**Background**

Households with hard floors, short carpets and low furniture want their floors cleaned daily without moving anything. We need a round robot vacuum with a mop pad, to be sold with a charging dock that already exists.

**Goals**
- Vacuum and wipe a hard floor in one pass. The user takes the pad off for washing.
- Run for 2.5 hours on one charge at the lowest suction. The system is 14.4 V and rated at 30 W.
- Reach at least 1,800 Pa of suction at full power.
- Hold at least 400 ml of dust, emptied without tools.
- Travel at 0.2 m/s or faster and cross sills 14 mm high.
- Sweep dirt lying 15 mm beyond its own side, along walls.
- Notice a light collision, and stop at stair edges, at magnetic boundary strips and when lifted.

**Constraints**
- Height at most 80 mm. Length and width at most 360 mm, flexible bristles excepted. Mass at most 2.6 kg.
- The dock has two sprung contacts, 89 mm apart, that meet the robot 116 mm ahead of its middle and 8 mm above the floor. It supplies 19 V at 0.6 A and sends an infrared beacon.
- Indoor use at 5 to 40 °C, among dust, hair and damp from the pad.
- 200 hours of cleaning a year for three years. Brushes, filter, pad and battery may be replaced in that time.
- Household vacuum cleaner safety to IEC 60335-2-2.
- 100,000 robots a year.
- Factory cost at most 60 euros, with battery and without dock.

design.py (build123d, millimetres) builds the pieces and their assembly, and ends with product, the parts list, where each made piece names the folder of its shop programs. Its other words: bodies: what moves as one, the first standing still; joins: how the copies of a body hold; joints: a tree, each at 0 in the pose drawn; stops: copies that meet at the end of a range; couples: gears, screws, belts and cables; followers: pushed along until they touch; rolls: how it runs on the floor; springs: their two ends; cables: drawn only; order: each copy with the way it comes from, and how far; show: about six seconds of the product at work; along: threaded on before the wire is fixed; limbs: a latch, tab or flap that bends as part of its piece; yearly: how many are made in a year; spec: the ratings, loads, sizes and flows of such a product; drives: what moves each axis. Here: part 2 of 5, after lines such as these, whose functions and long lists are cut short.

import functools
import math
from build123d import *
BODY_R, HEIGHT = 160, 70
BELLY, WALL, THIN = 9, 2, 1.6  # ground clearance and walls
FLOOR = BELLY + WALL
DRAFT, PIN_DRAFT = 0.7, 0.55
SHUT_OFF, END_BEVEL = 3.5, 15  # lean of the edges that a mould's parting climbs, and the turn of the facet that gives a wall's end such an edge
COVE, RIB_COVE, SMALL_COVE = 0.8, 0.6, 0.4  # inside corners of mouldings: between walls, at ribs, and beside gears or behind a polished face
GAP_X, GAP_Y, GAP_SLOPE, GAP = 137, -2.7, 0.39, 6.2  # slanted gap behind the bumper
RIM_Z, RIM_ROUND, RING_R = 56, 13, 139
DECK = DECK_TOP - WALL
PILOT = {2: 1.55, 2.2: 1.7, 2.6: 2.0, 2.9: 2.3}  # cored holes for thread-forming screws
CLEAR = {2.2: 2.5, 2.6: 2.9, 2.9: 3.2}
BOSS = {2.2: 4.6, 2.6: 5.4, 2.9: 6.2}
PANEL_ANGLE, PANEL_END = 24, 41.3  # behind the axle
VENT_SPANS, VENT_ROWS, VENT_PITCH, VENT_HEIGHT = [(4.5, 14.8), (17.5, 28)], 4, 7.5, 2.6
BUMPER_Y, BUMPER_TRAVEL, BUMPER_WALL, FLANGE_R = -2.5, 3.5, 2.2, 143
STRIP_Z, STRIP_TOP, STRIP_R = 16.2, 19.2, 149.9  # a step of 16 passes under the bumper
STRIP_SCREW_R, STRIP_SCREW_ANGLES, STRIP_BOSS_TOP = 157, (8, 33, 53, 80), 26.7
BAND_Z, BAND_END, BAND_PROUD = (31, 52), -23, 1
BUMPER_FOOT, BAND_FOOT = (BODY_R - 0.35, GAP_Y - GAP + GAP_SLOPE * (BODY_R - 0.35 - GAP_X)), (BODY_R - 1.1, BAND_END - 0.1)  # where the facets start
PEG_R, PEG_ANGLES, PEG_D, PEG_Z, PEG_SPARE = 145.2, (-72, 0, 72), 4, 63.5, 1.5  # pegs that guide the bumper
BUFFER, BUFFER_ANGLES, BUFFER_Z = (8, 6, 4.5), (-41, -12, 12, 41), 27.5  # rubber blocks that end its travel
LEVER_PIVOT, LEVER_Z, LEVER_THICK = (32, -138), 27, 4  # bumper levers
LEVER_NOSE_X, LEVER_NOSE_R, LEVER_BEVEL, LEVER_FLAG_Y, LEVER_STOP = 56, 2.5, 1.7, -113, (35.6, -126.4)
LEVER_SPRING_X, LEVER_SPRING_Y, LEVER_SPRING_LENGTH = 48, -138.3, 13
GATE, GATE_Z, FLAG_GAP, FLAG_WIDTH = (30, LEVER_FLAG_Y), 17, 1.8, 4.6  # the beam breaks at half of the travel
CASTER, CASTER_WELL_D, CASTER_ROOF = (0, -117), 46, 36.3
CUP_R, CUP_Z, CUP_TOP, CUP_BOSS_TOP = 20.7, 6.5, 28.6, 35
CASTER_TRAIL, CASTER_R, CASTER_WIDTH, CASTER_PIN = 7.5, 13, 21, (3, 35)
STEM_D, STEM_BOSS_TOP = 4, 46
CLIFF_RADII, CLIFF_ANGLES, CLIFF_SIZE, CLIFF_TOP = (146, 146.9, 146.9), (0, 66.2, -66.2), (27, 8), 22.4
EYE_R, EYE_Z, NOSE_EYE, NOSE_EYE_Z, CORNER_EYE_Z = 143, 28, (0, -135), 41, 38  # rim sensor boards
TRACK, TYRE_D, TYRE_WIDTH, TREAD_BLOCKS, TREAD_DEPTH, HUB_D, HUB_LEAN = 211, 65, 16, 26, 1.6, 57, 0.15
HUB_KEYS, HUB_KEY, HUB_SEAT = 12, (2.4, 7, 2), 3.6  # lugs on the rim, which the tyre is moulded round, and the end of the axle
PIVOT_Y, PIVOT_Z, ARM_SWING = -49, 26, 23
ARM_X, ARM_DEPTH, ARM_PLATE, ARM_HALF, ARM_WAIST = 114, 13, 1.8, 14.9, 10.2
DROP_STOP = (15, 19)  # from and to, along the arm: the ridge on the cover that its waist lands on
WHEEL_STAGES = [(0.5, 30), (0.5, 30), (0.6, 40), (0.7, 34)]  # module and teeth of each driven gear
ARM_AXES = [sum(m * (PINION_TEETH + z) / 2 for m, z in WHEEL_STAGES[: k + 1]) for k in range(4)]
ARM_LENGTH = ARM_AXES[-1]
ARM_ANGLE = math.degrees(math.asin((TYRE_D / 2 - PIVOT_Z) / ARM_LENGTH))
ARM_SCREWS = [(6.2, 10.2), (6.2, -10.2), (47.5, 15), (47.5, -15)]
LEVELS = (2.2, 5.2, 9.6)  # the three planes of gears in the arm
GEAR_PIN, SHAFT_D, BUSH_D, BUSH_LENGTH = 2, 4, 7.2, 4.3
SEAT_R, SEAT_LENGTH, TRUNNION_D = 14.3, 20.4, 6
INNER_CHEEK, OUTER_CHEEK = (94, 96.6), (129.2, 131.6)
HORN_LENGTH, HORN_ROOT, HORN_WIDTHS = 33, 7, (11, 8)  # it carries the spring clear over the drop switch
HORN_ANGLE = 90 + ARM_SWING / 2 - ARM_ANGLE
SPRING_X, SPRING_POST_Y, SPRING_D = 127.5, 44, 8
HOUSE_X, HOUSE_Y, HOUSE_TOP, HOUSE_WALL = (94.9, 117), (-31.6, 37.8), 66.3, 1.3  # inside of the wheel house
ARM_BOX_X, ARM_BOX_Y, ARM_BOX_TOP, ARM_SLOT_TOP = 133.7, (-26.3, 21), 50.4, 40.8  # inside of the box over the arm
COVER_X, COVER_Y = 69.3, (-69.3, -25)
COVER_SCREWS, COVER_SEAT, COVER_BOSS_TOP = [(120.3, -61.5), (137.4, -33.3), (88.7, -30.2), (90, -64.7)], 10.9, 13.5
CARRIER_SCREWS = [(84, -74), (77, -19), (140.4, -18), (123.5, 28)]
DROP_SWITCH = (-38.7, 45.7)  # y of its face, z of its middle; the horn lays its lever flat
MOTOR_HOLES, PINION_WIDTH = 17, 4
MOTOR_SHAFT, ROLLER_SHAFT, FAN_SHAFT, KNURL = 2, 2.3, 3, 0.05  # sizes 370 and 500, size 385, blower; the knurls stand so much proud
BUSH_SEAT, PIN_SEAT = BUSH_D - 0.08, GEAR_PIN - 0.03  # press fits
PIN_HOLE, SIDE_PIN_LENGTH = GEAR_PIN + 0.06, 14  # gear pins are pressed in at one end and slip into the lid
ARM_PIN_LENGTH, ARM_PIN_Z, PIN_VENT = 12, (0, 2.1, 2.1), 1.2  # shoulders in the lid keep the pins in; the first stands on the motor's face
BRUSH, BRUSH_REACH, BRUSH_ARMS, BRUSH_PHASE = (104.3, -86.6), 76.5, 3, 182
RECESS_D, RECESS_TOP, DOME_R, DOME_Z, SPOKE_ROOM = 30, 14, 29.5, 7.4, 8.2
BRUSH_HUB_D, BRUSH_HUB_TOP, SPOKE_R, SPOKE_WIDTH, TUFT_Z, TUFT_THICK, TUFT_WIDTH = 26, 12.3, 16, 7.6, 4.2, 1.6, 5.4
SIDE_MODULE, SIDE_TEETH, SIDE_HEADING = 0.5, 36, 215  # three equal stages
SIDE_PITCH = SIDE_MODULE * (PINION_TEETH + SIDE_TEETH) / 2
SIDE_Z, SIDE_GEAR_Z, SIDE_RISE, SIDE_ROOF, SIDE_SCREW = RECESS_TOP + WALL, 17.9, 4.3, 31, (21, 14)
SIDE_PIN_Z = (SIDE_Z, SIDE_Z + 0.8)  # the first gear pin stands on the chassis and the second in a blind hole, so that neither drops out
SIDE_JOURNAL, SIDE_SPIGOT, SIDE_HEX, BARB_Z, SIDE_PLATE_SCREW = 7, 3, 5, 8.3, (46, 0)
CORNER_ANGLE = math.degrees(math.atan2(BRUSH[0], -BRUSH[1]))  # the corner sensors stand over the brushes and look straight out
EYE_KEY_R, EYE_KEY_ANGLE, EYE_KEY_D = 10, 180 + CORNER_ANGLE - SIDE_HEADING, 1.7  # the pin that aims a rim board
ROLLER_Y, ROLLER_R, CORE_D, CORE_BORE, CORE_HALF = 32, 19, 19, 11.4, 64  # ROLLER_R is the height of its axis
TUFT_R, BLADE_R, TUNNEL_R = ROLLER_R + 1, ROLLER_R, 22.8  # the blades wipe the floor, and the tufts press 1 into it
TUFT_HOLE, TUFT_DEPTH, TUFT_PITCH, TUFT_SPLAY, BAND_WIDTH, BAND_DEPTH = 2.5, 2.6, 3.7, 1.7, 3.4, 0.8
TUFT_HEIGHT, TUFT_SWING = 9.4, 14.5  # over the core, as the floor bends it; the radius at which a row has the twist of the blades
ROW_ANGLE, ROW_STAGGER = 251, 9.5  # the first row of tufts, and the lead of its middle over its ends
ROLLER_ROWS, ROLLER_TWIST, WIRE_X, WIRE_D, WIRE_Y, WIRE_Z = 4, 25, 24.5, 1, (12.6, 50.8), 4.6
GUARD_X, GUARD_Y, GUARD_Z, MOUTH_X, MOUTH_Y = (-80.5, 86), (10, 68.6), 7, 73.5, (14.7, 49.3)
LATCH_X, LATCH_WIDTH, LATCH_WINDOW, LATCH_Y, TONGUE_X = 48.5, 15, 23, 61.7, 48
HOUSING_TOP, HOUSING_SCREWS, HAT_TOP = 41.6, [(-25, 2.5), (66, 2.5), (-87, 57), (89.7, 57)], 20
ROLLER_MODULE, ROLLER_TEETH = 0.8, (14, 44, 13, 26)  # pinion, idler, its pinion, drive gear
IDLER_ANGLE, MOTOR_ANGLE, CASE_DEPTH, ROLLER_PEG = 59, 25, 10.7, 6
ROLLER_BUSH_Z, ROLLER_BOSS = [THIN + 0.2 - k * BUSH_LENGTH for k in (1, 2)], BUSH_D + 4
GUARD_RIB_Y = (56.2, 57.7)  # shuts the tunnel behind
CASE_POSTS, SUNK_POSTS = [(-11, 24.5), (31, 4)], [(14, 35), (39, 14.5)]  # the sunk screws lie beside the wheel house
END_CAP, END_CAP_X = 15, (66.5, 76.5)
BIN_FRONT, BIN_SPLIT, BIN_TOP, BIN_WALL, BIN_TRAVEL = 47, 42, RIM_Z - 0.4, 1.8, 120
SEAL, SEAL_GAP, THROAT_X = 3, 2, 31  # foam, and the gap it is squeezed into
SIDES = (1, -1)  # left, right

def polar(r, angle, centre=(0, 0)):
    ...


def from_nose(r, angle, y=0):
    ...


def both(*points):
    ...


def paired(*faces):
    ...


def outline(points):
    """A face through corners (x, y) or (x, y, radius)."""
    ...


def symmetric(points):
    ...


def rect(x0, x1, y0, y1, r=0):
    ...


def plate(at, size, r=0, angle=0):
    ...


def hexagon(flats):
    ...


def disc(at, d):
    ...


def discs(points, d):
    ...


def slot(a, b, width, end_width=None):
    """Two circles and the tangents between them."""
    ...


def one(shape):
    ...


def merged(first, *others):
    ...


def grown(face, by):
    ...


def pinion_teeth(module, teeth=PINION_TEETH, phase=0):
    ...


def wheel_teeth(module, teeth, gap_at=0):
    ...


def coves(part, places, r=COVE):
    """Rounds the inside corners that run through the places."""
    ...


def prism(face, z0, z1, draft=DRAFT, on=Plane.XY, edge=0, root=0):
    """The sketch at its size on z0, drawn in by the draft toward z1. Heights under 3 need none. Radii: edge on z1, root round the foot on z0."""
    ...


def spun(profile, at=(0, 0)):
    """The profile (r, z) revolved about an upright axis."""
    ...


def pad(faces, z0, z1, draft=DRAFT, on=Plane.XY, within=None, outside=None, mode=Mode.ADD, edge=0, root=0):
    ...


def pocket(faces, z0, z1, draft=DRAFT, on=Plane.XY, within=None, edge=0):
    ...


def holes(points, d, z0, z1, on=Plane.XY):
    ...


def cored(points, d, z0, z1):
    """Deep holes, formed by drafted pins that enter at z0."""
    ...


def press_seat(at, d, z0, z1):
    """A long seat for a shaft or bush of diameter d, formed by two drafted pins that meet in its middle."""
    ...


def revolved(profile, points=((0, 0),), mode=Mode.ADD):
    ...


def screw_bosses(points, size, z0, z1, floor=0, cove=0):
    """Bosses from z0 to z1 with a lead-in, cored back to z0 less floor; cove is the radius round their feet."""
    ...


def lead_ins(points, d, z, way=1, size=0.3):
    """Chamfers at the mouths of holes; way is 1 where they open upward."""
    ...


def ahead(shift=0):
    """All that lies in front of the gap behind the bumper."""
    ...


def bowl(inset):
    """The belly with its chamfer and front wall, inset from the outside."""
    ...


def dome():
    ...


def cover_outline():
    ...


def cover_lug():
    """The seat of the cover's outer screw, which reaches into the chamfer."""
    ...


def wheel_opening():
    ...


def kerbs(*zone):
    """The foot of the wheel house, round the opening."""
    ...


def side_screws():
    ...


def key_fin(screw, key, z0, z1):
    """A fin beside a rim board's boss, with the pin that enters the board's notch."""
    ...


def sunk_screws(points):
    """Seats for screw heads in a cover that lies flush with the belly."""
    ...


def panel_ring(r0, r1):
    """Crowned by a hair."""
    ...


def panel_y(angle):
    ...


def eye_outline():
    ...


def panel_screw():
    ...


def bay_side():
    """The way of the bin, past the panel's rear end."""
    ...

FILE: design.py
def make_side_panel():
    """The same piece serves both sides, turned over. Its x is the radius through its middle."""
    half, screw = (RIM_Z - FLOOR) / 2, panel_screw()
    start = math.degrees(math.atan2(GAP_Y + GAP_SLOPE * (BODY_R - GAP_X), BODY_R))
    with BuildPart() as panel:
        pad(rect(panel_y(start), panel_y(PANEL_END), -half, half), 140, BODY_R + 1, 0, Plane.YZ, within=panel_ring(BODY_R - WALL, BODY_R))
        vents = [rect(panel_y(a), panel_y(b), z - VENT_HEIGHT / 2, z + VENT_HEIGHT / 2, 1.2) for a, b in VENT_SPANS for z in (VENT_PITCH * (k - (VENT_ROWS - 1) / 2) for k in range(VENT_ROWS))]
        pocket(bay_side(), -half, half, 0)
        pocket([*vents, eye_outline()], 140, BODY_R + 1, 0, Plane.YZ)
        pad(plate((screw[1], 0), (7, 2.1)), screw[0] - 3.5, BODY_R, -0.6, Plane.YZ, within=panel_ring(100, BODY_R - 1))  # screw tab
        holes([screw], CLEAR[2.6], -2, 2)
    return panel.part


def make_side_window():
    with BuildPart() as window:
        pad(grown(eye_outline(), -0.05), 140, BODY_R + 1, 0, Plane.YZ, within=panel_ring(BODY_R - WALL, BODY_R + 0.3))
    return window.part


# Bumper


def bumper_ring(out, inward, z0, z1):
    """A band between two offsets from the bumper's leaning outer wall."""
    r = lambda z: BODY_R - (z - STRIP_TOP) * math.tan(math.radians(DRAFT))
    return spun([(r(z0) - inward, z0), (r(z0) + out, z0), (r(z1) + out, z1), (r(z1) - inward, z1)], (0, BUMPER_Y))


def bumper_body(inset):
    top_r = BODY_R - (HEIGHT - STRIP_TOP) * math.tan(math.radians(DRAFT))
    return spun([(0, STRIP_TOP), (BODY_R - inset, STRIP_TOP), (top_r - inset, HEIGHT - inset, RIM_ROUND - inset), (0, HEIGHT - inset)], (0, BUMPER_Y))


def strip_screws():
    return [from_nose(STRIP_SCREW_R, angle, BUMPER_Y) for angle in STRIP_SCREW_ANGLES]


def bumper_openings():
    """Each is 22 wide along the wall, and centred on its sensor's axis."""
    z0, z1 = BAND_Z[0] + 4, BAND_Z[1] - 0.5
    x, y = from_nose(BODY_R - 1 - BUMPER_Y * math.cos(math.radians(CORNER_ANGLE)), CORNER_ANGLE)
    half = 11 * math.cos(math.radians(CORNER_ANGLE)) + 0.6
    return [prism(rect(middle - reach, middle + reach, z0, z1, 2), start, 180, 0, Plane.XZ) for middle, reach, start in ((0, 11, 155), (x, half, -y - 16), (-x, half, -y - 16))]


def band_zone():
    return prism(rect(-180, 180, -200, BAND_END), *BAND_Z, 0)


def bevel_ends(foot, facing, z0, z1):
    """Takes a sliver off the inner corner of a wall's two ends. It leaves an edge that leans across the end from foot, for the mould's parting."""
    pocket(paired(Pos(*foot) * Rot(0, 0, facing + END_BEVEL) * rect(-4, 0.2, 0, 3)), z0, z1, PIN_DRAFT)


def make_bumper():
    with BuildPart() as bumper:
        add(bumper_body(0) - bumper_body(BUMPER_WALL))
        holes([(0, BUMPER_Y)], 2 * FLANGE_R, DECK, HEIGHT)
        pad(ahead(-GAP), STRIP_TOP, HEIGHT + 1, 0.5, mode=Mode.INTERSECT)
        bevel_ends(BUMPER_FOOT, math.degrees(math.atan(GAP_SLOPE)), STRIP_TOP, HEIGHT - RIM_ROUND + 0.5)
        screw_bosses(both(*strip_screws()), 2.2, STRIP_BOSS_TOP, STRIP_TOP, -1.2)
        pad(discs([from_nose(PEG_R, angle, BUMPER_Y) for angle in PEG_ANGLES], PEG_D), HEIGHT - 1, PEG_Z, 0.5)
        cored([from_nose(PEG_R, angle, BUMPER_Y) for angle in PEG_ANGLES], 1.4, PEG_Z, HEIGHT - BUMPER_WALL)
        add([bumper_ring(2, 1, BAND_Z[0] - 1, BAND_Z[1] + 1) & band_zone(), *bumper_openings()], mode=Mode.SUBTRACT)
    return bumper.part


def make_bumper_buffer():
    return sheet(BUFFER[:2], BUFFER[2], 1)


def make_bumper_window():
    with BuildPart() as window:
        add(bumper_ring(BAND_PROUD + 0.2, 0.97, BAND_Z[0] + 0.1, BAND_Z[1] - 0.1))
        pad(rect(-180, 180, -200, BAND_FOOT[1]), BAND_Z[0] + 0.1, BAND_Z[1], mode=Mode.INTERSECT)
        bevel_ends(BAND_FOOT, 0, BAND_Z[0] + 0.1, BAND_Z[1])
    return window.part


def make_left_bumper_strip():
    swept = lambda at, d: slot(at, (at[0], at[1] - BUMPER_TRAVEL), d)
    with BuildPart() as strip:
        revolved([(STRIP_R, STRIP_Z), (BODY_R - 1, STRIP_Z), (BODY_R, STRIP_Z + 1), (BODY_R, STRIP_TOP), (STRIP_R + 1.8, STRIP_TOP)], [(0, BUMPER_Y)])
        pad(one(ahead(-GAP) & rect(0.15, 180, -200, 20)), STRIP_Z, STRIP_TOP, 0, mode=Mode.INTERSECT)
        tab = plate(from_nose(154.6, CLIFF_ANGLES[1] - 0.6), (6, 2), 0.5, CLIFF_ANGLES[1])
        notches = [plate((0, -150), (33.6, 12), 1.5), one(plate(from_nose(149, CLIFF_ANGLES[1] - 0.6), (39, 10.4), 1.5, CLIFF_ANGLES[1]) - tab)]
        pocket([*notches, swept(BRUSH, RECESS_D + 4.6), swept(side_screws()[0], 12)], STRIP_Z, STRIP_TOP, 0)
        holes(strip_screws(), 4.5, STRIP_Z, STRIP_TOP - 1.2)
        holes(strip_screws(), CLEAR[2.2], STRIP_Z, STRIP_TOP)
    return strip.part


def mirrored(part, plane=Plane.YZ):
    with BuildPart() as other:
        add(part)
        mirror(about=plane, mode=Mode.REPLACE)
    return other.part


def make_right_bumper_strip():
    return mirrored(make_left_bumper_strip())


def lever_nose():
    """The centre of the lever's nose, which rests on the inside of the bumper."""
    inside = BODY_R - BUMPER_WALL - (LEVER_Z + LEVER_THICK - LEVER_BEVEL - STRIP_TOP) * math.tan(math.radians(DRAFT))
    return LEVER_NOSE_X, BUMPER_Y - math.sqrt((inside - LEVER_NOSE_R) ** 2 - LEVER_NOSE_X**2)


def make_left_bumper_lever():
    x, y = LEVER_PIVOT
    nose, seat = (lever_nose()[0] - x, lever_nose()[1] - y), (LEVER_SPRING_X - x, LEVER_SPRING_Y - y)
    flag, elbow = (GATE[0] + FLAG_GAP + FLAG_WIDTH / 2 - x, LEVER_FLAG_Y - y), (nose[0] - 3, seat[1] - 3.7)
    arm = merged(disc((0, 0), 8.6), slot((0, 0), elbow, 4), slot(elbow, nose, 4, 2 * LEVER_NOSE_R), slot((0, 0), flag, 3.6, FLAG_WIDTH + 0.6), rect(seat[0] - 3.5, seat[0] + 3.5, seat[1] - 3, seat[1]))
    facing = math.degrees(math.asin(LEVER_NOSE_X / BODY_R))
    across = Plane((*nose, 0), x_dir=(*from_nose(-1, facing), 0), z_dir=(*polar(1, facing), 0))
    with BuildPart() as lever:
        pad(arm, LEVER_THICK / 2, LEVER_THICK)
        pad(arm, LEVER_THICK / 2, 0)
        pad(plate(flag, (FLAG_WIDTH, 1.4)), 0, -6)
        pad(disc((seat[0], LEVER_THICK / 2), 3.4), -seat[1] + 1, -seat[1] - 2.5, 0, Plane.XZ)
        holes([(0, 0)], BOSS[2.2] + 0.4, 0, LEVER_THICK)
        # The bumper rides down this bevel as it is hung on
        ramp = outline([(LEVER_BEVEL - LEVER_NOSE_R, LEVER_THICK), (-1 - LEVER_NOSE_R, LEVER_THICK), (-1 - LEVER_NOSE_R, LEVER_THICK - LEVER_BEVEL - 1)])
        pocket(ramp, -5, 5, 0, across)
    return lever.part


def make_right_bumper_lever():
    return mirrored(make_left_bumper_lever())


# Caster


def make_caster_cup():
    roller_room = outline([(-11.3, -5.4, 1.5), (0, -9.2, 30), (11.3, -5.4, 1.5), (11.3, 30), (-11.3, 30)])
    notch = plate((0, CASTER_TRAIL), (29.4, 4.6), 0.5)
    inside = spun([(0, CUP_Z + THIN), (CUP_R - 1.95, CUP_Z + THIN, 7.4), (CUP_R - THIN, CUP_TOP), (0, CUP_TOP)])
    with BuildPart() as cup:
        revolved([(0, CUP_Z), (CUP_R - 0.35, CUP_Z, 9), (CUP_R, CUP_TOP), (0, CUP_TOP)])
        add(inside - prism(grown(roller_room, THIN), CUP_Z, CUP_TOP + 1) - prism(plate((0, CASTER_TRAIL), (44, 7.4)), CUP_Z, CASTER_R + 3.6), mode=Mode.SUBTRACT)
        coves(cup, [(0, -9.2, CUP_Z + THIN), *((x, CASTER_TRAIL, CASTER_R + 3.6) for x in (-17.5, -13, 13, 17.5))], RIB_COVE)
        pocket(roller_room, CUP_Z - 1, CUP_TOP - THIN, edge=COVE)
        pocket(notch, CUP_Z - 1, CASTER_R + 2.1)
        holes([(CASTER_TRAIL, CASTER_R)], CASTER_PIN[0] - 0.05, -CUP_R, CUP_R, Plane.YZ)
        pad(disc((0, 0), STEM_D + 4.4), CUP_TOP, CUP_BOSS_TOP, root=COVE)
        holes([(0, 0)], STEM_D - 0.05, CUP_BOSS_TOP, CUP_TOP - 0.4)
        lead_ins([(0, 0)], STEM_D - 0.05, CUP_BOSS_TOP)
    return cup.part


def make_caster_roller():
    half, bore = CASTER_WIDTH / 2, CASTER_PIN[0] / 2 + 0.18
    crown = Edge.make_three_point_arc((CASTER_R - 2.6, 0, -half), (CASTER_R, 0, 0), (CASTER_R - 2.6, 0, half))
    with BuildPart() as roller:
        revolve(Face(Wire([crown, *Wire.make_polygon([crown @ 1, (bore, 0, half), (bore - 0.11, 0, 0), (bore, 0, -half), crown @ 0], close=False).edges()])), Axis.Z)
        for way in SIDES:
            pocket(disc((0, 0), 18) - disc((0, 0), 6.6), way * half, way * 1.1)
            pad(disc((0, 0), 6) - disc((0, 0), 2 * bore), way * half, way * (half + 0.4))
    return roller.part


def stem_profile(grooved=True):
    r, groove = STEM_D / 2, STEM_BOSS_TOP + 0.1
    neck = [(r, groove), (1.6, groove), (1.6, groove + 0.65), (r, groove + 0.65)] if grooved else []  # DIN 6799 3.2
    collar = [(r, CUP_BOSS_TOP), (3.4, CUP_BOSS_TOP), (3.4, CASTER_ROOF), (r, CASTER_ROOF)]
    return [(0, CUP_TOP), (r - 0.3, CUP_TOP), (r, CUP_TOP + 0.3), *collar, *neck, (r, groove + 2), (r - 0.3, groove + 2.3), (0, groove + 2.3)]

def make_caster_stem():
    with BuildPart() as stem:
        revolved(stem_profile())
    return stem.part


# Wheel modules. In an arm's pieces x runs from the pivot to the axle, and z outward along them.


def arm_outline():
    side = [(-6, 13.2, 4.5), (9, 13.2, 3), (12, ARM_WAIST, 3), (23.5, ARM_WAIST, 6), (29, ARM_HALF, 6), (ARM_LENGTH + ARM_HALF, ARM_HALF, ARM_HALF - 0.1)]
    return outline([*side, *((x, -y, r) for x, y, r in reversed(side))])


def arm_pins():
    return [(x, 0) for x in ARM_AXES[:3]]


def make_gear_arm():
    axle, motor_screws = (ARM_LENGTH, 0), [(0, way * MOTOR_HOLES / 2) for way in SIDES]
    step = INNER_CHEEK[1] + 0.4 - ARM_X
    with BuildPart() as arm:
        pad(arm_outline(), 0, ARM_DEPTH)
        pad(disc((0, 0), 2 * SEAT_R + 0.6), 0, ARM_PLATE)
        pocket(grown(arm_outline(), -THIN), ARM_DEPTH, ARM_PLATE, edge=SMALL_COVE)
        pad(discs(ARM_SCREWS[:2], BOSS[2.2]) + discs(ARM_SCREWS[2:], 5.6), 0, ARM_DEPTH)
        cored(ARM_SCREWS, PILOT[2.2], ARM_DEPTH, ARM_PLATE)
        holes(ARM_SCREWS[:2], 6.9, ARM_DEPTH, ARM_DEPTH - 1.4)
        lead_ins(ARM_SCREWS[2:], PILOT[2.2], ARM_DEPTH)
        # Motor seat; its end is the inner journal of the pivot
        pad(disc((0, 0), 2 * SEAT_R + 0.6), 0, step)
        pad(disc((0, 0), 2 * SEAT_R - 0.8), step, -SEAT_LENGTH)
        pocket(disc((0, 0), 25.3), -SEAT_LENGTH, 0)
        holes([(0, 0)], 6.5, 0, ARM_PLATE)
        holes(motor_screws, 2.8, 0, ARM_PLATE)
        # Seats of the gear pins and of the inner bush
        for pin, foot, top in zip(arm_pins(), ARM_PIN_Z, (LEVELS[0] - 0.1, LEVELS[1] - 0.1, LEVELS[1] - 0.3)):
            pad(disc(pin, 4.4), ARM_PLATE, top)
            holes([pin], PIN_SEAT, foot, top)
        pad(disc(axle, BUSH_D + 3.6), ARM_PLATE, LEVELS[1] - 0.4)
        pad(disc(axle, BUSH_D + 3.6), 0, -1)
        holes([axle], BUSH_SEAT, LEVELS[1], LEVELS[1] - 0.2 - BUSH_LENGTH)
        holes([axle], SHAFT_D + 0.6, -1, LEVELS[1])
        lead_ins([axle], BUSH_SEAT, LEVELS[1] - 0.4)
    return arm.part


def make_left_arm_lid():
    axle, top, tip = (ARM_LENGTH, 0), ARM_DEPTH + ARM_PLATE, polar(HORN_LENGTH, HORN_ANGLE)
    horn = slot(polar(HORN_ROOT, HORN_ANGLE), tip, *HORN_WIDTHS)
    gusset = outline([(-5, -3), (0, 0), tip, (tip[0] - 3.6, tip[1]), (-9.4, 13, 30)])
    lip = grown(arm_outline(), -THIN - 0.1) - grown(arm_outline(), -THIN - 1.1)
    with BuildPart() as lid:
        pad(merged(arm_outline(), horn, gusset, *discs(ARM_SCREWS[:2], 6.6), *discs(ARM_SCREWS[2:], 5.6)), ARM_DEPTH, top)
        pad(one(horn - grown(arm_outline(), 0.3)), ARM_DEPTH, ARM_DEPTH - 1)
        pad([one(lip & rect(-10, 2, -20, 20)), one(lip & rect(ARM_LENGTH + 2, 80, -20, 20))], ARM_DEPTH, ARM_DEPTH - 1)
        pad(disc((0, 0), TRUNNION_D), top, top + 2.8)
        pocket(disc((0, 0), 2.6), top + 2.8, top)
        pad(disc(arm_pins()[0], 4.4), ARM_DEPTH, LEVELS[1] + 3.2)
        pad(disc(axle, BUSH_D + 3.4), top, ARM_DEPTH + BUSH_LENGTH + 1.1)
        holes([axle], BUSH_SEAT, ARM_DEPTH, ARM_DEPTH + BUSH_LENGTH - 0.1)
        lead_ins([axle], BUSH_SEAT, ARM_DEPTH, -1)
        for pin, foot in zip(arm_pins(), ARM_PIN_Z):
            holes([pin], PIN_HOLE, 0, foot + ARM_PIN_LENGTH + 0.1)
        holes(arm_pins()[1:], PIN_VENT, 0, top)
        lead_ins(arm_pins()[:1], PIN_HOLE, LEVELS[1] + 3.2, -1)
        lead_ins(arm_pins()[1:], PIN_HOLE, ARM_DEPTH, -1, 0.2)
        holes([tip], 2.6, 0, top)
        pad(discs(ARM_SCREWS[:2], 6.6), ARM_DEPTH, ARM_DEPTH - 1.4)
        holes(ARM_SCREWS, CLEAR[2.2], 0, top)
        holes(ARM_SCREWS[:2], 4.5, ARM_DEPTH - 0.1, top)
    return lid.part


def make_right_arm_lid():
    return mirrored(make_left_arm_lid(), Plane.XZ)


def compound_gear(wheel, wheel_z, pinion, pinion_z, bore=GEAR_PIN + 0.12):
    with BuildPart() as part:
        pad(wheel, *wheel_z, 0)
        pad(pinion, *pinion_z, 0)
        holes([(0, 0)], bore, min(*wheel_z, *pinion_z), max(*wheel_z, *pinion_z))
    return part.part


def make_first_gear():
    return compound_gear(wheel_teeth(*WHEEL_STAGES[0]), (LEVELS[0], LEVELS[1] - 0.4), pinion_teeth(WHEEL_STAGES[1][0]), (LEVELS[1] - 0.4, LEVELS[1] + 3))


def make_second_gear():
    return compound_gear(wheel_teeth(*WHEEL_STAGES[1]), (LEVELS[1], LEVELS[1] + 2.7), pinion_teeth(WHEEL_STAGES[2][0]), (LEVELS[1] + 2.7, ARM_DEPTH - 0.15))


def make_third_gear():
    return compound_gear(wheel_teeth(*WHEEL_STAGES[2]), (LEVELS[2], ARM_DEPTH - 0.3), pinion_teeth(WHEEL_STAGES[3][0]), (LEVELS[1] - 0.2, LEVELS[2]))


def make_axle_gear():
    with BuildPart() as part:
        pad(wheel_teeth(*WHEEL_STAGES[3]), LEVELS[1], LEVELS[2] - 0.4, 0)
        pocket(disc((0, 0), 17) - disc((0, 0), 8.6), LEVELS[2] - 0.4, LEVELS[1] + 2.2)
        holes([(0, 0)], SHAFT_D - 0.06, LEVELS[1], LEVELS[2])
    return part.part


def pinion(teeth, bore=MOTOR_SHAFT):
    with BuildPart() as part:
        pad(teeth, 0, PINION_WIDTH, 0)
        holes([(0, 0)], bore, 0, PINION_WIDTH)
    return part.part


def make_wheel_pinion():
    return pinion(pinion_teeth(WHEEL_STAGES[0][0]), MOTOR_SHAFT - 0.02)


def axle_profile():
    """The hub's end is thinner, so that its knurl passes the gear and the bush."""
    r, end, low, step, high = SHAFT_D / 2, HUB_SEAT / 2, -14, -1.4, ARM_DEPTH + BUSH_LENGTH - 0.4
    return [(0, low), (end - 0.4, low), (end, low + 0.4), (end, step), (r, step + 0.2), (r, LEVELS[2] - 0.4), (3.1, LEVELS[2] - 0.4), (3.1, ARM_DEPTH - 0.3), (r, ARM_DEPTH - 0.3), (r, high - 0.4), (r - 0.4, high), (0, high)]


def make_wheel_axle():
    with BuildPart() as axle:
        revolved(axle_profile())
    return axle.part


def make_bush():
    with BuildPart() as part:
        pad(disc((0, 0), BUSH_D) - disc((0, 0), SHAFT_D + 0.06), 0, BUSH_LENGTH, 0)
    return part.part


def hub_keys():
    angles = [360 * k / HUB_KEYS for k in range(HUB_KEYS)]
    return [plate(polar(HUB_D / 2, angle), HUB_KEY[:2], 0.4, angle) for angle in angles]


def make_wheel_hub():
    r, half = HUB_D / 2, TYRE_WIDTH / 2
    boss_end = half - 0.9
    with BuildPart() as hub:
        revolved([(r, 0), (r - HUB_LEAN, half), (r - 1.7, half), (r - 1.85, 1, COVE), (4.5, 1, COVE), (4.35, boss_end), (0, boss_end), (0, -half + 1), (4.35, -half + 1), (4.5, -1, COVE), (r - 1.85, -1, COVE), (r - 1.7, -half), (r - HUB_LEAN, -half)])
        spokes = [plate(polar(r / 2 + 1.4, 60 * k), (r - 4.6, 1.3), 0, 60 * k) for k in range(6)]
        pad(spokes, 1, half - 2.5, root=RIB_COVE)
        pad(spokes, -1, 2.5 - half, root=RIB_COVE)
        pad(hub_keys(), -HUB_KEY[2] / 2, HUB_KEY[2] / 2)
        press_seat((0, 0), HUB_SEAT, boss_end - 8, boss_end)
        pocket(disc((0, 0), HUB_SEAT + 0.6), 1 - half, boss_end - 8)
        lead_ins([(0, 0)], HUB_SEAT - 0.04, boss_end)
    return hub.part


def make_tyre():
    """Moulded over the hub."""
    r, half, step = TYRE_D / 2, TYRE_WIDTH / 2, 360 / TREAD_BLOCKS
    with BuildPart() as tyre:
        for way in SIDES:
            edges = []
            for k in range(TREAD_BLOCKS):
                a = -90 - ARM_ANGLE + step * (k + (way > 0) / 2)
                crown, groove = [polar(r, a + step * f) for f in (-0.32, 0, 0.32)], [polar(r - TREAD_DEPTH, a + step * f) for f in (0.37, 0.5, 0.63)]
                edges += [Edge.make_three_point_arc(*crown), Edge.make_line(crown[2], groove[0]), Edge.make_three_point_arc(*groove), Edge.make_line(groove[2], polar(r, a + step * 0.68))]
            pad(Face(Wire(edges)), 0, way * half, 0)
        revolved([(0, -half), (HUB_D / 2 - HUB_LEAN, -half), (HUB_D / 2, 0), (HUB_D / 2 - HUB_LEAN, half), (0, half)], mode=Mode.SUBTRACT)
        pocket(hub_keys(), -HUB_KEY[2] / 2, HUB_KEY[2] / 2)
    return tyre.part


def pivot_seats():
    return [prism(disc((PIVOT_Y, PIVOT_Z), d), x0 - 1, x1 + 0.2, 0, Plane.YZ) for d, (x0, x1) in ((2 * SEAT_R - 0.4, INNER_CHEEK), (TRUNNION_D + 0.3, OUTER_CHEEK))]


def make_left_wheel_cover():
    dropped = Pos(PIVOT_Y, PIVOT_Z) * Rot(0, 0, ARM_ANGLE - ARM_SWING)
    with BuildPart() as cover:
        pad(cover_outline(), BELLY, FLOOR, within=bowl(0))
        add(dome() & prism(cover_outline(), 0, FLOOR, 0))
        pad(cover_lug(), FLOOR - 1, COVER_BOSS_TOP, within=bowl(0))
        sunk_screws(COVER_SCREWS)
        pad(dropped * rect(*DROP_STOP, -ARM_WAIST - 1.5, -ARM_WAIST), ARM_X - 0.5, OUTER_CHEEK[0] - 0.3, 0, Plane.YZ)
        pocket(wheel_opening(), BELLY - 1, COVER_BOSS_TOP, 0)
        # Kerbs of the wheel house and lower halves of the pivot's bearings
        pad(kerbs(93, ARM_X - 1.2, -33.25, COVER_Y[1]) + kerbs(OUTER_CHEEK[0] + 0.4, ARM_BOX_X + 1.35, -35.7, COVER_Y[1]), FLOOR, PIVOT_Z, PIN_DRAFT)
        pad([rect(*INNER_CHEEK, PIVOT_Y - 16, PIVOT_Y + 16.5), one(rect(*OUTER_CHEEK, PIVOT_Y - 4.4, PIVOT_Y + 8) & cover_outline())], FLOOR, PIVOT_Z)
        add(pivot_seats(), mode=Mode.SUBTRACT)
    return cover.part


def make_right_wheel_cover():
    return mirrored(make_left_wheel_cover())


def wheel_house(out):
    """The room over the tyre and the arm, grown by out."""
    (x0, x1), (y0, y1), foot = HOUSE_X, HOUSE_Y, PIVOT_Z - (not out)
    top, r = HOUSE_TOP + out, TYRE_D / 2 + 1.1 + out
    arch = prism(outline([(y0 - out, foot), (y1 + out, foot), (y1 + out - 0.6, top, r), (y0 - out + 0.6, top, r)]), 80, 130, 0, Plane.YZ)
    arch = (arch & prism(rect(x0 - out, x1 + out, -50, 50), foot, HEIGHT, PIN_DRAFT)).solid()
    rims = [edge for side in arch.faces().sort_by(Axis.X)[:: len(arch.faces()) - 1] for edge in side.edges() if edge.center().Z > foot + 0.1]
    arm_box = prism(rect(x1 - 4, ARM_BOX_X + out, ARM_BOX_Y[0] - out, ARM_BOX_Y[1] + out, 1 + out), foot, ARM_BOX_TOP + out, PIN_DRAFT, edge=RIB_COVE + out)
    return arch.fillet(RIB_COVE + out, rims) + arm_box


def arm_slot():
    """Where the arm enters the wheel house."""
    leaning = prism(rect(ARM_X - 1.6, ARM_BOX_X, HOUSE_Y[0] - 2.5, ARM_BOX_Y[0] + 2), PIVOT_Z - 1, ARM_SLOT_TOP, SHUT_OFF)
    return leaning & prism(rect(0, OUTER_CHEEK[0] + 0.45, -50, 0), PIVOT_Z - 1, HEIGHT)


def switch_screws():
    return [(DROP_SWITCH[0] + 5, DROP_SWITCH[1] + way * 3.25) for way in SIDES]


def make_left_wheel_carrier():
    """The upper halves of the pivot's bearings, and the wheel house. A saddle in it takes the wheel's load over the axle."""
    top, front, axle_y = PIVOT_Z + WALL, PIVOT_Y - SEAT_R - 0.8, polar(ARM_LENGTH, ARM_ANGLE, (PIVOT_Y, 0))[0]
    outer = outline([(79.5, -78.5, 4), (88.5, -78.5, 3), (91, -68.5, 2), (125, -68.5, 2), (132, -61.5, 2), (141, -39, 2), (144.6, -13.5, 4), (OUTER_CHEEK[0], -13.5, 2), (OUTER_CHEEK[0], -61.2), (125.6, -61.2), (125.6, -58.4), (117, -58.4, 1), (116.4, front), (93.2, front), (92.4, -62), (79.5, -62, 2)])
    inner = outline([(72.5, -34, 3), (INNER_CHEEK[1], -34), (INNER_CHEEK[1], -26, 1), (82, -26, 1), (82, -14.5, 4), (72.5, -14.5, 4)])
    (x, y), ribs = CARRIER_SCREWS[3], (PIVOT_Y - 4.5, PIVOT_Y + 9)
    with BuildPart() as carrier:
        add(wheel_house(HOUSE_WALL))
        pad([outer, inner, rect(HOUSE_X[1], x + 4, ARM_BOX_Y[1], y + 4, 2)], PIVOT_Z, top)
        pad(rect(*INNER_CHEEK, PIVOT_Y - 20, PIVOT_Y + 20), PIVOT_Z, 46, within=prism(disc((PIVOT_Y, PIVOT_Z), 2 * SEAT_R + 7), 80, 100, 0, Plane.YZ))
        pad(rect(*OUTER_CHEEK, PIVOT_Y - 12.4, ARM_BOX_Y[0] - 0.2), PIVOT_Z, DROP_SWITCH[1] + 6)
        pad([rect(OUTER_CHEEK[1] - 1, OUTER_CHEEK[1] + 3.2, y - 0.9, y + 0.9) for y in ribs], top, 44)
        pad(plate((OUTER_CHEEK[1] + 0.8, switch_screws()[0][0]), (3.6, 4.2)), top, DROP_SWITCH[1] + 6)
        pad(merged(slot((130.7, -61.4), (125.1, -67), 1.8), rect(93, 125.1, -67.8, -66.2)), top, top + 6)
        add([*pivot_seats(), wheel_house(0), arm_slot()], mode=Mode.SUBTRACT)
        pad(rect(ARM_X + 0.4, ARM_BOX_X + 1, axle_y - 1, axle_y + 1), TYRE_D / 2 + ARM_HALF + 0.02, HEIGHT, -PIN_DRAFT, within=wheel_house(HOUSE_WALL / 2))
        holes(switch_screws(), PILOT[2], OUTER_CHEEK[0], OUTER_CHEEK[1] + 2.6, Plane.YZ)
        screw_bosses(COVER_SCREWS, 2.2, PIVOT_Z, COVER_BOSS_TOP)
        holes(CARRIER_SCREWS, CLEAR[2.6], PIVOT_Z, top)
        coves(carrier, [(HOUSE_X[1] + HOUSE_WALL, 0, ARM_BOX_TOP + HOUSE_WALL), *((OUTER_CHEEK[1], y + way, 36) for y in ribs for way in SIDES)], RIB_COVE)
        coves(carrier, [(OUTER_CHEEK[0], axle_y + way, ARM_BOX_TOP) for way in SIDES] + [(x, y - BOSS[2.2] / 2, PIVOT_Z) for x, y in COVER_SCREWS[::3]], RIB_COVE)
    return carrier.part


def make_right_wheel_carrier():
    return mirrored(make_left_wheel_carrier())


def spring_ends():
    """From the horn of the arm to the post on the chassis, as y and z."""
    hole = polar(HORN_LENGTH, 90 + ARM_SWING / 2, (PIVOT_Y, PIVOT_Z))
    return (hole[0] + 5.5, hole[1]), (SPRING_POST_Y - 7, hole[1])


def coil(d, wire, length):
    with BuildPart() as spring:
        pad(disc((0, 0), d) - disc((0, 0), d - 2 * wire), 0, length, 0)
    return spring.part


def make_wheel_spring():
    return coil(SPRING_D, 0.9, math.dist(*spring_ends()))


def make_bumper_spring():
    return coil(5, 0.4, LEVER_SPRING_LENGTH)


# Side brush drives. In their pieces x runs from the brush to its motor.


def side_outline():
    return merged(slot((0, 0), (2.5 * SIDE_PITCH, 0), 22.4), disc((3 * SIDE_PITCH, 0), 26))


def side_ears():
    return [(SIDE_SCREW[0], way * SIDE_SCREW[1]) for way in SIDES]


def side_pins():
    return [(SIDE_PITCH, 0), (2 * SIDE_PITCH, 0)]


def make_side_gear_plate():
    top = SIDE_Z + THIN
    with BuildPart() as part:
        pad(one(side_outline() - discs(side_ears(), BOSS[2.6] + 0.8)), SIDE_Z, top)
        pad(disc((0, 0), SIDE_JOURNAL + 4), SIDE_Z, BRUSH_HUB_TOP + 1)
        pad([disc((0, 0), SIDE_JOURNAL + 3), disc(side_pins()[0], 4.4)], top, SIDE_GEAR_Z - 0.1)
        pad(disc(side_pins()[1], 4.4), top, SIDE_GEAR_Z + SIDE_RISE - 0.1)
        holes([(0, 0)], SIDE_JOURNAL + 0.15, 0, SIDE_ROOF)
        lead_ins([(0, 0)], SIDE_JOURNAL + 0.15, SIDE_GEAR_Z - 0.1)
        for pin, foot in zip(side_pins(), SIDE_PIN_Z):
            holes([pin], PIN_SEAT, foot, SIDE_ROOF)
        holes([SIDE_PLATE_SCREW], CLEAR[2.2], SIDE_Z, top)
    return part.part


def make_side_gear_case():
    foot, top, motor = SIDE_Z + THIN, SIDE_ROOF + 1.8, (3 * SIDE_PITCH, 0)
    with BuildPart() as case:
        pad(side_outline(), foot, top)
        pad(slot(*side_ears(), 6.6), foot, foot + WALL)
        pocket(merged(slot((0, 0), (2.5 * SIDE_PITCH, 0), 19.7), disc(motor, 23)), foot, SIDE_ROOF, edge=SMALL_COVE)
        for at, z in zip([(0, 0), *side_pins()], (SIDE_GEAR_Z + 4.1, SIDE_GEAR_Z + 7.2, SIDE_GEAR_Z + SIDE_RISE + 7.2)):
            pad(disc(at, 4.4), SIDE_ROOF, z)
            if at in side_pins():
                holes([at], PIN_HOLE, z, SIDE_ROOF)
                lead_ins([at], PIN_HOLE, z, -1, 0.5)
        r, root = SIDE_SPIGOT / 2, SIDE_GEAR_Z + 4.1  # the brush gear's upper bearing
        revolved([(0, root), (r, root), (r, root - 2.4), (r - 0.4, root - 2.8), (0, root - 2.8)])
        screw_bosses([SIDE_PLATE_SCREW], 2.2, SIDE_ROOF, foot, -5)
        screw_bosses([(0, 0)], 2.2, top, CORNER_EYE_Z, 8)
        key_fin((0, 0), (EYE_KEY_R, 0), top, CORNER_EYE_Z)
        holes([motor], 6.5, SIDE_ROOF, top)
        holes([(motor[0], way * MOTOR_HOLES / 2) for way in SIDES], 2.8, SIDE_ROOF, top)
        holes(side_ears(), CLEAR[2.6], foot, foot + WALL)
    return case.part


def make_side_pinion():
    return pinion(pinion_teeth(SIDE_MODULE))


def make_side_gear():
    return compound_gear(wheel_teeth(SIDE_MODULE, SIDE_TEETH), (SIDE_RISE, 7), pinion_teeth(SIDE_MODULE), (0, SIDE_RISE))


def make_brush_gear():
    """Its split hexagon snaps into the brush."""
    tip, flat, top = TUFT_Z + TUFT_THICK + 0.4, SIDE_HEX / 2, SIDE_GEAR_Z + 3.9
    barb = outline([(flat - 0.6, BARB_Z), (flat - 0.05, BARB_Z), (flat + 0.35, BARB_Z - 0.4), (flat + 0.35, BARB_Z - 0.7), (flat - 0.2, tip), (flat - 0.6, tip)])
    with BuildPart() as part:
        pad(wheel_teeth(SIDE_MODULE, SIDE_TEETH, SIDE_HEADING - BRUSH_PHASE), SIDE_GEAR_Z, top, 0)
        pad(disc((0, 0), SIDE_JOURNAL), SIDE_GEAR_Z, BRUSH_HUB_TOP, 0.5)
        pad(hexagon(SIDE_HEX), BRUSH_HUB_TOP, tip)
        pad(paired(barb), -1.2, 1.2, 0, Plane.YZ)
        cored([(0, 0)], 2.5, TUFT_Z, top)
        holes([(0, 0)], SIDE_SPIGOT + 0.12, top - 2.9, top)
        lead_ins([(0, 0)], SIDE_SPIGOT + 0.12, top)
        pocket(plate((0, 0), (10, 1.2)), TUFT_Z, BRUSH_HUB_TOP + 1)
    return part.part


def make_felt_washer():
    with BuildPart() as washer:
        pad(disc((0, 0), SIDE_JOURNAL + 7) - disc((0, 0), SIDE_JOURNAL), 0, 1)
    return washer.part


def spokes(x0, x1, width, r=0):
    return [Rot(0, 0, 360 * k / BRUSH_ARMS) * rect(x0, x1, -width / 2, width / 2, r) for k in range(BRUSH_ARMS)]


def make_brush_hub():
    under, roof, r = BRUSH_HUB_TOP - 1.3, TUFT_Z + TUFT_THICK, BRUSH_HUB_D / 2
    with BuildPart() as hub:
        pad(disc((0, 0), BRUSH_HUB_D), under, BRUSH_HUB_TOP)
        pad([disc((0, 0), 10), *spokes(2, r - 0.7, SPOKE_WIDTH + 0.16)], under, TUFT_Z)
        pad(spokes(r - 2, SPOKE_R, SPOKE_WIDTH), TUFT_Z, roof + 1)
        pad([plate(polar(8.3, angle), (8, 1), 0, angle) for k in range(BRUSH_ARMS) for angle in (360 * (k + 0.5) / BRUSH_ARMS + way * 13 for way in SIDES)], under, under - 2.8)
        pocket(spokes(5.6, r - 2, SPOKE_WIDTH - 2.4, 0.8), BRUSH_HUB_TOP, roof + 1)
        pocket(spokes(6, SPOKE_R + 1, TUFT_WIDTH), TUFT_Z, roof)
        pocket(spokes(r - 0.9, SPOKE_R + 2, SPOKE_WIDTH + 0.8), BRUSH_HUB_TOP, roof + 1)
        pocket(hexagon(SIDE_HEX + 0.1), BRUSH_HUB_TOP, BARB_Z)
        pocket(disc((0, 0), 6.8), TUFT_Z, BARB_Z)
    return hub.part


def make_brush_cap():
    with BuildPart() as cap:
        revolved([(0, TUFT_Z - 2), (4, TUFT_Z - 1.9), (8, TUFT_Z - 1.2), (8, TUFT_Z), (0, TUFT_Z)])
        pad(spokes(4, SPOKE_R, SPOKE_WIDTH, 0.5), TUFT_Z, TUFT_Z - 1.2)
        pad(disc((0, 0), 6.6), TUFT_Z, TUFT_Z + 1)
    return cap.part


def make_brush_tuft():
    z, strands = TUFT_Z + TUFT_THICK / 2, 5
    with BuildPart() as tuft:
        pad(rect(6, SPOKE_R + 1.2, -TUFT_WIDTH / 2, TUFT_WIDTH / 2), TUFT_Z, TUFT_Z + TUFT_THICK)
        for k in range(strands):
            across = k - (strands - 1) / 2
            root, tip = Vector(SPOKE_R + 0.3, across * 0.95, z), Vector(BRUSH_REACH - 0.3 * abs(across), across * 1.25, 0.85)
            add(Solid.make_cylinder(0.72, (tip - root).length, Plane(root, z_dir=tip - root)))
    return tuft.part


# Roller. In the turning pieces z runs along the roller, to the robot's left.


def twisted(section, z0, z1, start, turn):
    return Solid.extrude_linear_with_rotation(Pos(0, 0, z0) * Rot(0, 0, start) * section, (0, 0, z0), (0, 0, z1 - z0), turn)


def runs():
    """The slanted runs of one row, along the roller: from, to, and the angles there."""
    inner, outer, apex = WIRE_X + BAND_WIDTH / 2, CORE_HALF - WALL, WIRE_X - BAND_WIDTH / 2
    far, near = (ROLLER_TWIST + ROW_STAGGER) / 2, (ROLLER_TWIST - ROW_STAGGER) / 2
    return [(-outer, -inner, near, -far), (-apex, 0, far, -near), (0, apex, -near, far), (inner, outer, -far, near)]


def tuft_seats():
    """On the skin of the core, row by row, with z pointing out of it."""
    row = []
    for z0, z1, start, end in runs():
        count = round((z1 - z0) / TUFT_PITCH)
        for share in ((k + 0.5) / count for k in range(count)):
            across = polar(TUFT_SWING, start + (end - start) * share)[1]  # the tufts of a row stand parallel, so that pins core their holes
            tip = math.sqrt(ROLLER_R**2 - (abs(across) + TUFT_SPLAY) ** 2)
            row.append(Pos(tip - TUFT_HEIGHT, across, z0 + (z1 - z0) * share) * Rot(0, 90, 0))
    return [Rot(0, 0, 360 * k / ROLLER_ROWS) * seat for k in range(ROLLER_ROWS) for seat in row]


def core_skin(play=0):
    """Grooved under each guard wire and stepped at each end, for the bands that tie the blades together."""
    r, root, wire, end = CORE_D / 2 + play, CORE_D / 2 - BAND_DEPTH, BAND_WIDTH / 2 - 0.4, CORE_HALF - WALL + 0.4
    half = [(r, WIRE_X - wire), (root, WIRE_X - wire + 0.2), (root, WIRE_X + wire - 0.2), (r, WIRE_X + wire), (r, end), (root, end + 0.2), (root, CORE_HALF), (0, CORE_HALF)]
    return spun([*((x, -z) for x, z in reversed(half)), *half])


def core_bores():
    return [prism(disc((0, 0), CORE_BORE), way * CORE_HALF, way * WALL / 2, 0.5) for way in SIDES]


def make_roller_core():
    r = TUFT_HOLE / 2
    hole = spun([(0, 2), (r, 2), (r, -TUFT_DEPTH), (0, -TUFT_DEPTH - 0.3)])
    with BuildPart() as core:
        add(core_skin())
        add(core_bores() + [seat * hole for seat in tuft_seats()], mode=Mode.SUBTRACT)
    return core.part


def make_roller_blades():
    """Moulded over the core in one shot: four rows of blades, whose feet run into four bands."""
    skin = CORE_D / 2
    section = symmetric([polar(skin - 0.3, 76), polar(skin + 1.2, 75), (0.65, skin + 1.2), (0.5, BLADE_R)])
    bands = [(z - BAND_WIDTH / 2, z + BAND_WIDTH / 2) for z in (-WIRE_X, WIRE_X)] + [(way * (CORE_HALF - WALL), way * CORE_HALF) for way in SIDES]
    with BuildPart() as blades:
        for z0, z1 in bands:
            pad(disc((0, 0), CORE_D + 3), z0, z1, 0)
        add([twisted(section, z0, z1, start + 360 * (k + 0.5) / ROLLER_ROWS - 90, end - start) for k in range(ROLLER_ROWS) for z0, z1, start, end in runs()])
        add(core_skin(), mode=Mode.SUBTRACT)
    return blades.part


def roller_tuft():
    r = TUFT_HOLE / 2 + 0.02
    with BuildPart() as tuft:
        revolved([(0, -TUFT_DEPTH), (r, -TUFT_DEPTH), (r, 0), (TUFT_SPLAY, TUFT_HEIGHT), (0, TUFT_HEIGHT)])
    return tuft.part


def roller_end():
    """A hair shield with its spigot for the core."""
    pad(disc((0, 0), 24), 0, WALL)
    pad(disc((0, 0), CORE_BORE - 0.05), 0, -9, 0.5)


def make_roller_drive_end():
    with BuildPart() as end:
        roller_end()
        pocket(disc((0, 0), CORE_BORE - 3.4), -9, -5)
        pocket(plate((0, 0), (ROLLER_PEG + 0.3, ROLLER_PEG + 0.3), 0.6), WALL, -3.4)
        pocket(plate((0, 0), (ROLLER_PEG + 1.2, ROLLER_PEG + 1.2), 1), WALL, WALL - 0.5)
    return end.part


def make_roller_idle_end():
    with BuildPart() as end:
        roller_end()
        holes([(0, 0)], SHAFT_D - 0.05, WALL, -7)
        lead_ins([(0, 0)], SHAFT_D - 0.05, WALL)
    return end.part


def make_roller_end_cap():
    length = END_CAP_X[1] - END_CAP_X[0]
    with BuildPart() as cap:
        pad(plate((0, 0), (END_CAP, END_CAP), 3), 0, length, 0)
        holes([(0, 0)], 0.96 * BUSH_D, 0, BUSH_LENGTH + 0.2)
        holes([(0, 0)], SHAFT_D + 0.8, 0, length - 2.5)
    return cap.part


# Roller drive. In its pieces z runs outward from the housing's end, x toward the nose and y up.

IDLER = polar(ROLLER_MODULE * sum(ROLLER_TEETH[2:]) / 2, IDLER_ANGLE)
ROLLER_MOTOR = polar(ROLLER_MODULE * sum(ROLLER_TEETH[:2]) / 2, MOTOR_ANGLE, IDLER)
ROLLER_MOTOR_SCREWS = [polar(8, MOTOR_ANGLE + way * 90, ROLLER_MOTOR) for way in SIDES]


def case_room(margin=0):
    return merged(disc((0, 0), 23 + 2 * margin), slot(IDLER, ROLLER_MOTOR, 37.2 + 2 * margin, 21.6 + 2 * margin))


def case_outline():
    return merged(case_room(THIN), *(slot(at, IDLER, BOSS[2.2] + 0.4) for at in CASE_POSTS + SUNK_POSTS))


def make_roller_gear_case():
    with BuildPart() as case:
        pad(case_outline(), 0, CASE_DEPTH)
        pocket(case_room(0.1), CASE_DEPTH, THIN, edge=SMALL_COVE)
        pad(disc((0, 0), ROLLER_BOSS), 0, ROLLER_BUSH_Z[1])
        pad(disc(IDLER, 6), THIN, THIN + 0.2)
        press_seat((0, 0), BUSH_D, ROLLER_BUSH_Z[1], THIN)
        lead_ins([(0, 0)], BUSH_D - 0.04, THIN)
        lead_ins([(0, 0)], BUSH_D - 0.04, ROLLER_BUSH_Z[1], -1)
        holes([IDLER], 2.95, 0, CASE_DEPTH)
        holes(SUNK_POSTS, 6.9, CASE_DEPTH, CASE_DEPTH - 1.7)
        cored(SUNK_POSTS, PILOT[2.2], CASE_DEPTH - 1.7, THIN)
        holes([ROLLER_MOTOR], 10.1, 0, THIN)
        holes(ROLLER_MOTOR_SCREWS, 2.8, 0, THIN)
        cored(CASE_POSTS, PILOT[2.2], 0, CASE_DEPTH / 2)
        cored(CASE_POSTS, PILOT[2.2], CASE_DEPTH, CASE_DEPTH / 2)
    return case.part


def make_roller_gear_lid():
    top = CASE_DEPTH + THIN
    with BuildPart() as lid:
        pad(merged(case_outline(), *discs(SUNK_POSTS, 6.6)), CASE_DEPTH, top)
        pad(disc(IDLER, 7), CASE_DEPTH, CASE_DEPTH - 0.3)
        pad(discs(SUNK_POSTS, 6.6), CASE_DEPTH, CASE_DEPTH - 1.7)
        holes([IDLER], 3.06, 0, top)
        lead_ins([IDLER], 3.06, CASE_DEPTH - 0.3, -1)
        holes(CASE_POSTS[:1] + SUNK_POSTS, CLEAR[2.2], 0, top)
        holes(SUNK_POSTS, 4.5, top - 1.9, top)
    return lid.part


def make_roller_pinion():
    return pinion(pinion_teeth(ROLLER_MODULE, ROLLER_TEETH[0], MOTOR_ANGLE + 180), ROLLER_SHAFT)


def make_roller_idler():
    return compound_gear(wheel_teeth(ROLLER_MODULE, ROLLER_TEETH[1], MOTOR_ANGLE), (6.7, 10.2), pinion_teeth(ROLLER_MODULE, ROLLER_TEETH[2], IDLER_ANGLE + 180), (1.9, 6.7), 3.12)


def make_roller_gear():
    with BuildPart() as part:
        pad(wheel_teeth(ROLLER_MODULE, ROLLER_TEETH[3], IDLER_ANGLE), 2, 6, 0)
        holes([(0, 0)], SHAFT_D - 0.06, 2, 6)
        holes([(0, 0)], 6.6, 5.4, 6)
    return part.part

def roller_shaft_profile():
    """The coupling's end is thinner, so that its knurl passes the gear and both bushes."""
    r, end, step = SHAFT_D / 2, HUB_SEAT / 2, ROLLER_BUSH_Z[1] - 0.2
    return [(0, -14), (end - 0.4, -14), (end, -13.6), (end, step), (r, step + 0.2), (r, 5.4), (3.1, 5.4), (3.1, 6.4), (0, 6.4)]


def make_roller_shaft():
    with BuildPart() as shaft:
        revolved(roller_shaft_profile())
    return shaft.part


def make_roller_coupling():
    face, root, tip = ROLLER_BUSH_Z[1] - 0.2, -14.3, -19
    with BuildPart() as coupling:
        revolved([(0, face), (4.5, face), (4.5, -7.4), (13.5, -7.4), (13.45, -11.5), (12, -11.5), (11.95, -9), (4.6, -9), (4.5, root), (0, root)])
        pad(plate((0, 0), (ROLLER_PEG, ROLLER_PEG), 0.6), root, tip, within=spun([(0, root), (5, root), (5, tip + 2.4), (2.6, tip), (0, tip)]))
        holes([(0, 0)], HUB_SEAT - 0.06, face, root)
        lead_ins([(0, 0)], HUB_SEAT - 0.06, face, size=0.2)
        cored([(0, 0)], 2.6, root, tip)
    return coupling.part


# Roller housing and guard

SLOPE = BIN_FRONT + BIN_SPLIT - SEAL_GAP * math.sqrt(2)  # y + z on the housing's mouth


def housing_body(inset):
    """The roller's tunnel with the throat that leads to the bin."""
    y0, y1, top, low = ROLLER_Y - TUNNEL_R + inset, ROLLER_Y + TUNNEL_R - inset, HOUSING_TOP - 0.9 * inset, FLOOR - inset
    slope, rear = SLOPE - inset * math.sqrt(2), 66 - 5 * inset
    tunnel = prism(outline([(y0, low), (y1, low), (y1 - 0.4, top, TUNNEL_R - 0.7 - inset), (y0 + 0.4, top, TUNNEL_R - 0.7 - inset)]), -90, 90, 0, Plane.YZ)
    throat = prism(outline([(ROLLER_Y, low), (rear, low), (rear - 0.2, slope - rear + 0.2), (slope - top, top, inset / 2), (ROLLER_Y, top)]), -90, 90, 0, Plane.YZ)
    half = THROAT_X + 6 - 2.5 * inset
    return (tunnel & prism(rect(GUARD_X[0] + 1.1 * inset - 0.6 * (not inset), GUARD_X[1] - inset, 0, 70), low, 45)) + (throat & prism(rect(-half, half, 0, 70), low, 45))


def make_roller_housing():
    (x0, x1), seat = GUARD_X, (73, 75.4)
    on_end = lambda at: (ROLLER_Y - at[0], ROLLER_R + at[1])
    with BuildPart() as housing:
        add(housing_body(0))
        pad(rect(x0, x1, GUARD_Y[0] - 4.5, GUARD_Y[1], 1), FLOOR, FLOOR + WALL)
        pad(rect(x0 - 1, x0 + 2.3, -10, 60), FLOOR, 50, within=prism(outline([(-3, FLOOR), (52, FLOOR), (45.7, 47, 3), (38, 47, 3), (20, 37.4, 6), (8, 27.4, 4), (-2.6, 27.4, 3)]), -90, 0, 0, Plane.YZ))
        pad([slot((x, y), (x - math.copysign(8, x), y), 9) for x, y in HOUSING_SCREWS[2:]], FLOOR, FLOOR + WALL)
        pad(discs(HOUSING_SCREWS, 9), FLOOR, HAT_TOP)
        pocket(rect(x0 - 5, x0, -10, 51), FLOOR, 50, 0)
        add(housing_body(WALL), mode=Mode.SUBTRACT)
        pocket(rect(-THROAT_X, THROAT_X, 47.4, 55.6, 1), 25, 45, 0)
        hollow = outline([(57.8, FLOOR), (64, FLOOR), (63.85, SLOPE - 66.65, COVE), (58, SLOPE - 60.8, COVE)])
        pocket(rect(-THROAT_X - 4, THROAT_X + 4, 57.7, 64.1, 1.2), FLOOR, 30, within=prism(hollow, -90, 90, 0, Plane.YZ))
        pocket(discs(HOUSING_SCREWS, BOSS[2.6] + 0.6), FLOOR, HAT_TOP - WALL)
        holes(HOUSING_SCREWS, CLEAR[2.6], FLOOR, HAT_TOP)
        # Seat of the roller's end cap, room for the guard's latches and tongues, holes for the drive
        pad(rect(*seat, 5, 60), FLOOR, HOUSING_TOP, -DRAFT, within=housing_body(WALL / 2))
        pocket(plate((74, ROLLER_Y), (8, END_CAP + 0.4)), FLOOR, ROLLER_R + END_CAP / 2)
        pocket(paired(rect(THROAT_X + 7, 72, GUARD_RIB_Y[1] + 0.2, 66.6, 1)), FLOOR, FLOOR + WALL)
        pocket(paired(plate((TONGUE_X, GUARD_Y[0] - 0.5), (14, 9))), FLOOR, FLOOR + 3.6, SHUT_OFF)
        pocket(slot((ROLLER_Y, ROLLER_R), (ROLLER_Y, 0), ROLLER_BOSS + 0.2), x0, x0 + 3, 0, Plane.YZ)
        holes([on_end(at) for at in CASE_POSTS], CLEAR[2.2], x0, x0 + 3, Plane.YZ)
        flange = [(*at, FLOOR + WALL) for at in [(0, ROLLER_Y - TUNNEL_R), (0, 66), *both((70, ROLLER_Y - TUNNEL_R), (70, ROLLER_Y + TUNNEL_R))]]
        coves(housing, flange + [(x, *polar(TUNNEL_R - WALL, 45, (ROLLER_Y, ROLLER_R))) for x in (x0 + WALL, *seat, x1 - WALL)])
    return housing.part


def latch_profile():
    """An upturned U, as y and z: its rear leg springs."""
    y, low, top = LATCH_Y, GUARD_Z, 21
    return outline([(y - 0.9, low), (y + 0.9, low), (y + 1.1, top - 1.3, 0.9), (y + 3.2, top - 1.3, 0.9), (y + 3.4, low - 0.5), (y + 4.7, low - 0.5), (y + 4.5, top, 2), (y - 0.3, top, 2)])


def latch_room(x):
    return prism(plate((x, LATCH_Y), (LATCH_WIDTH, 20)), GUARD_Z - 1, 22, SHUT_OFF)
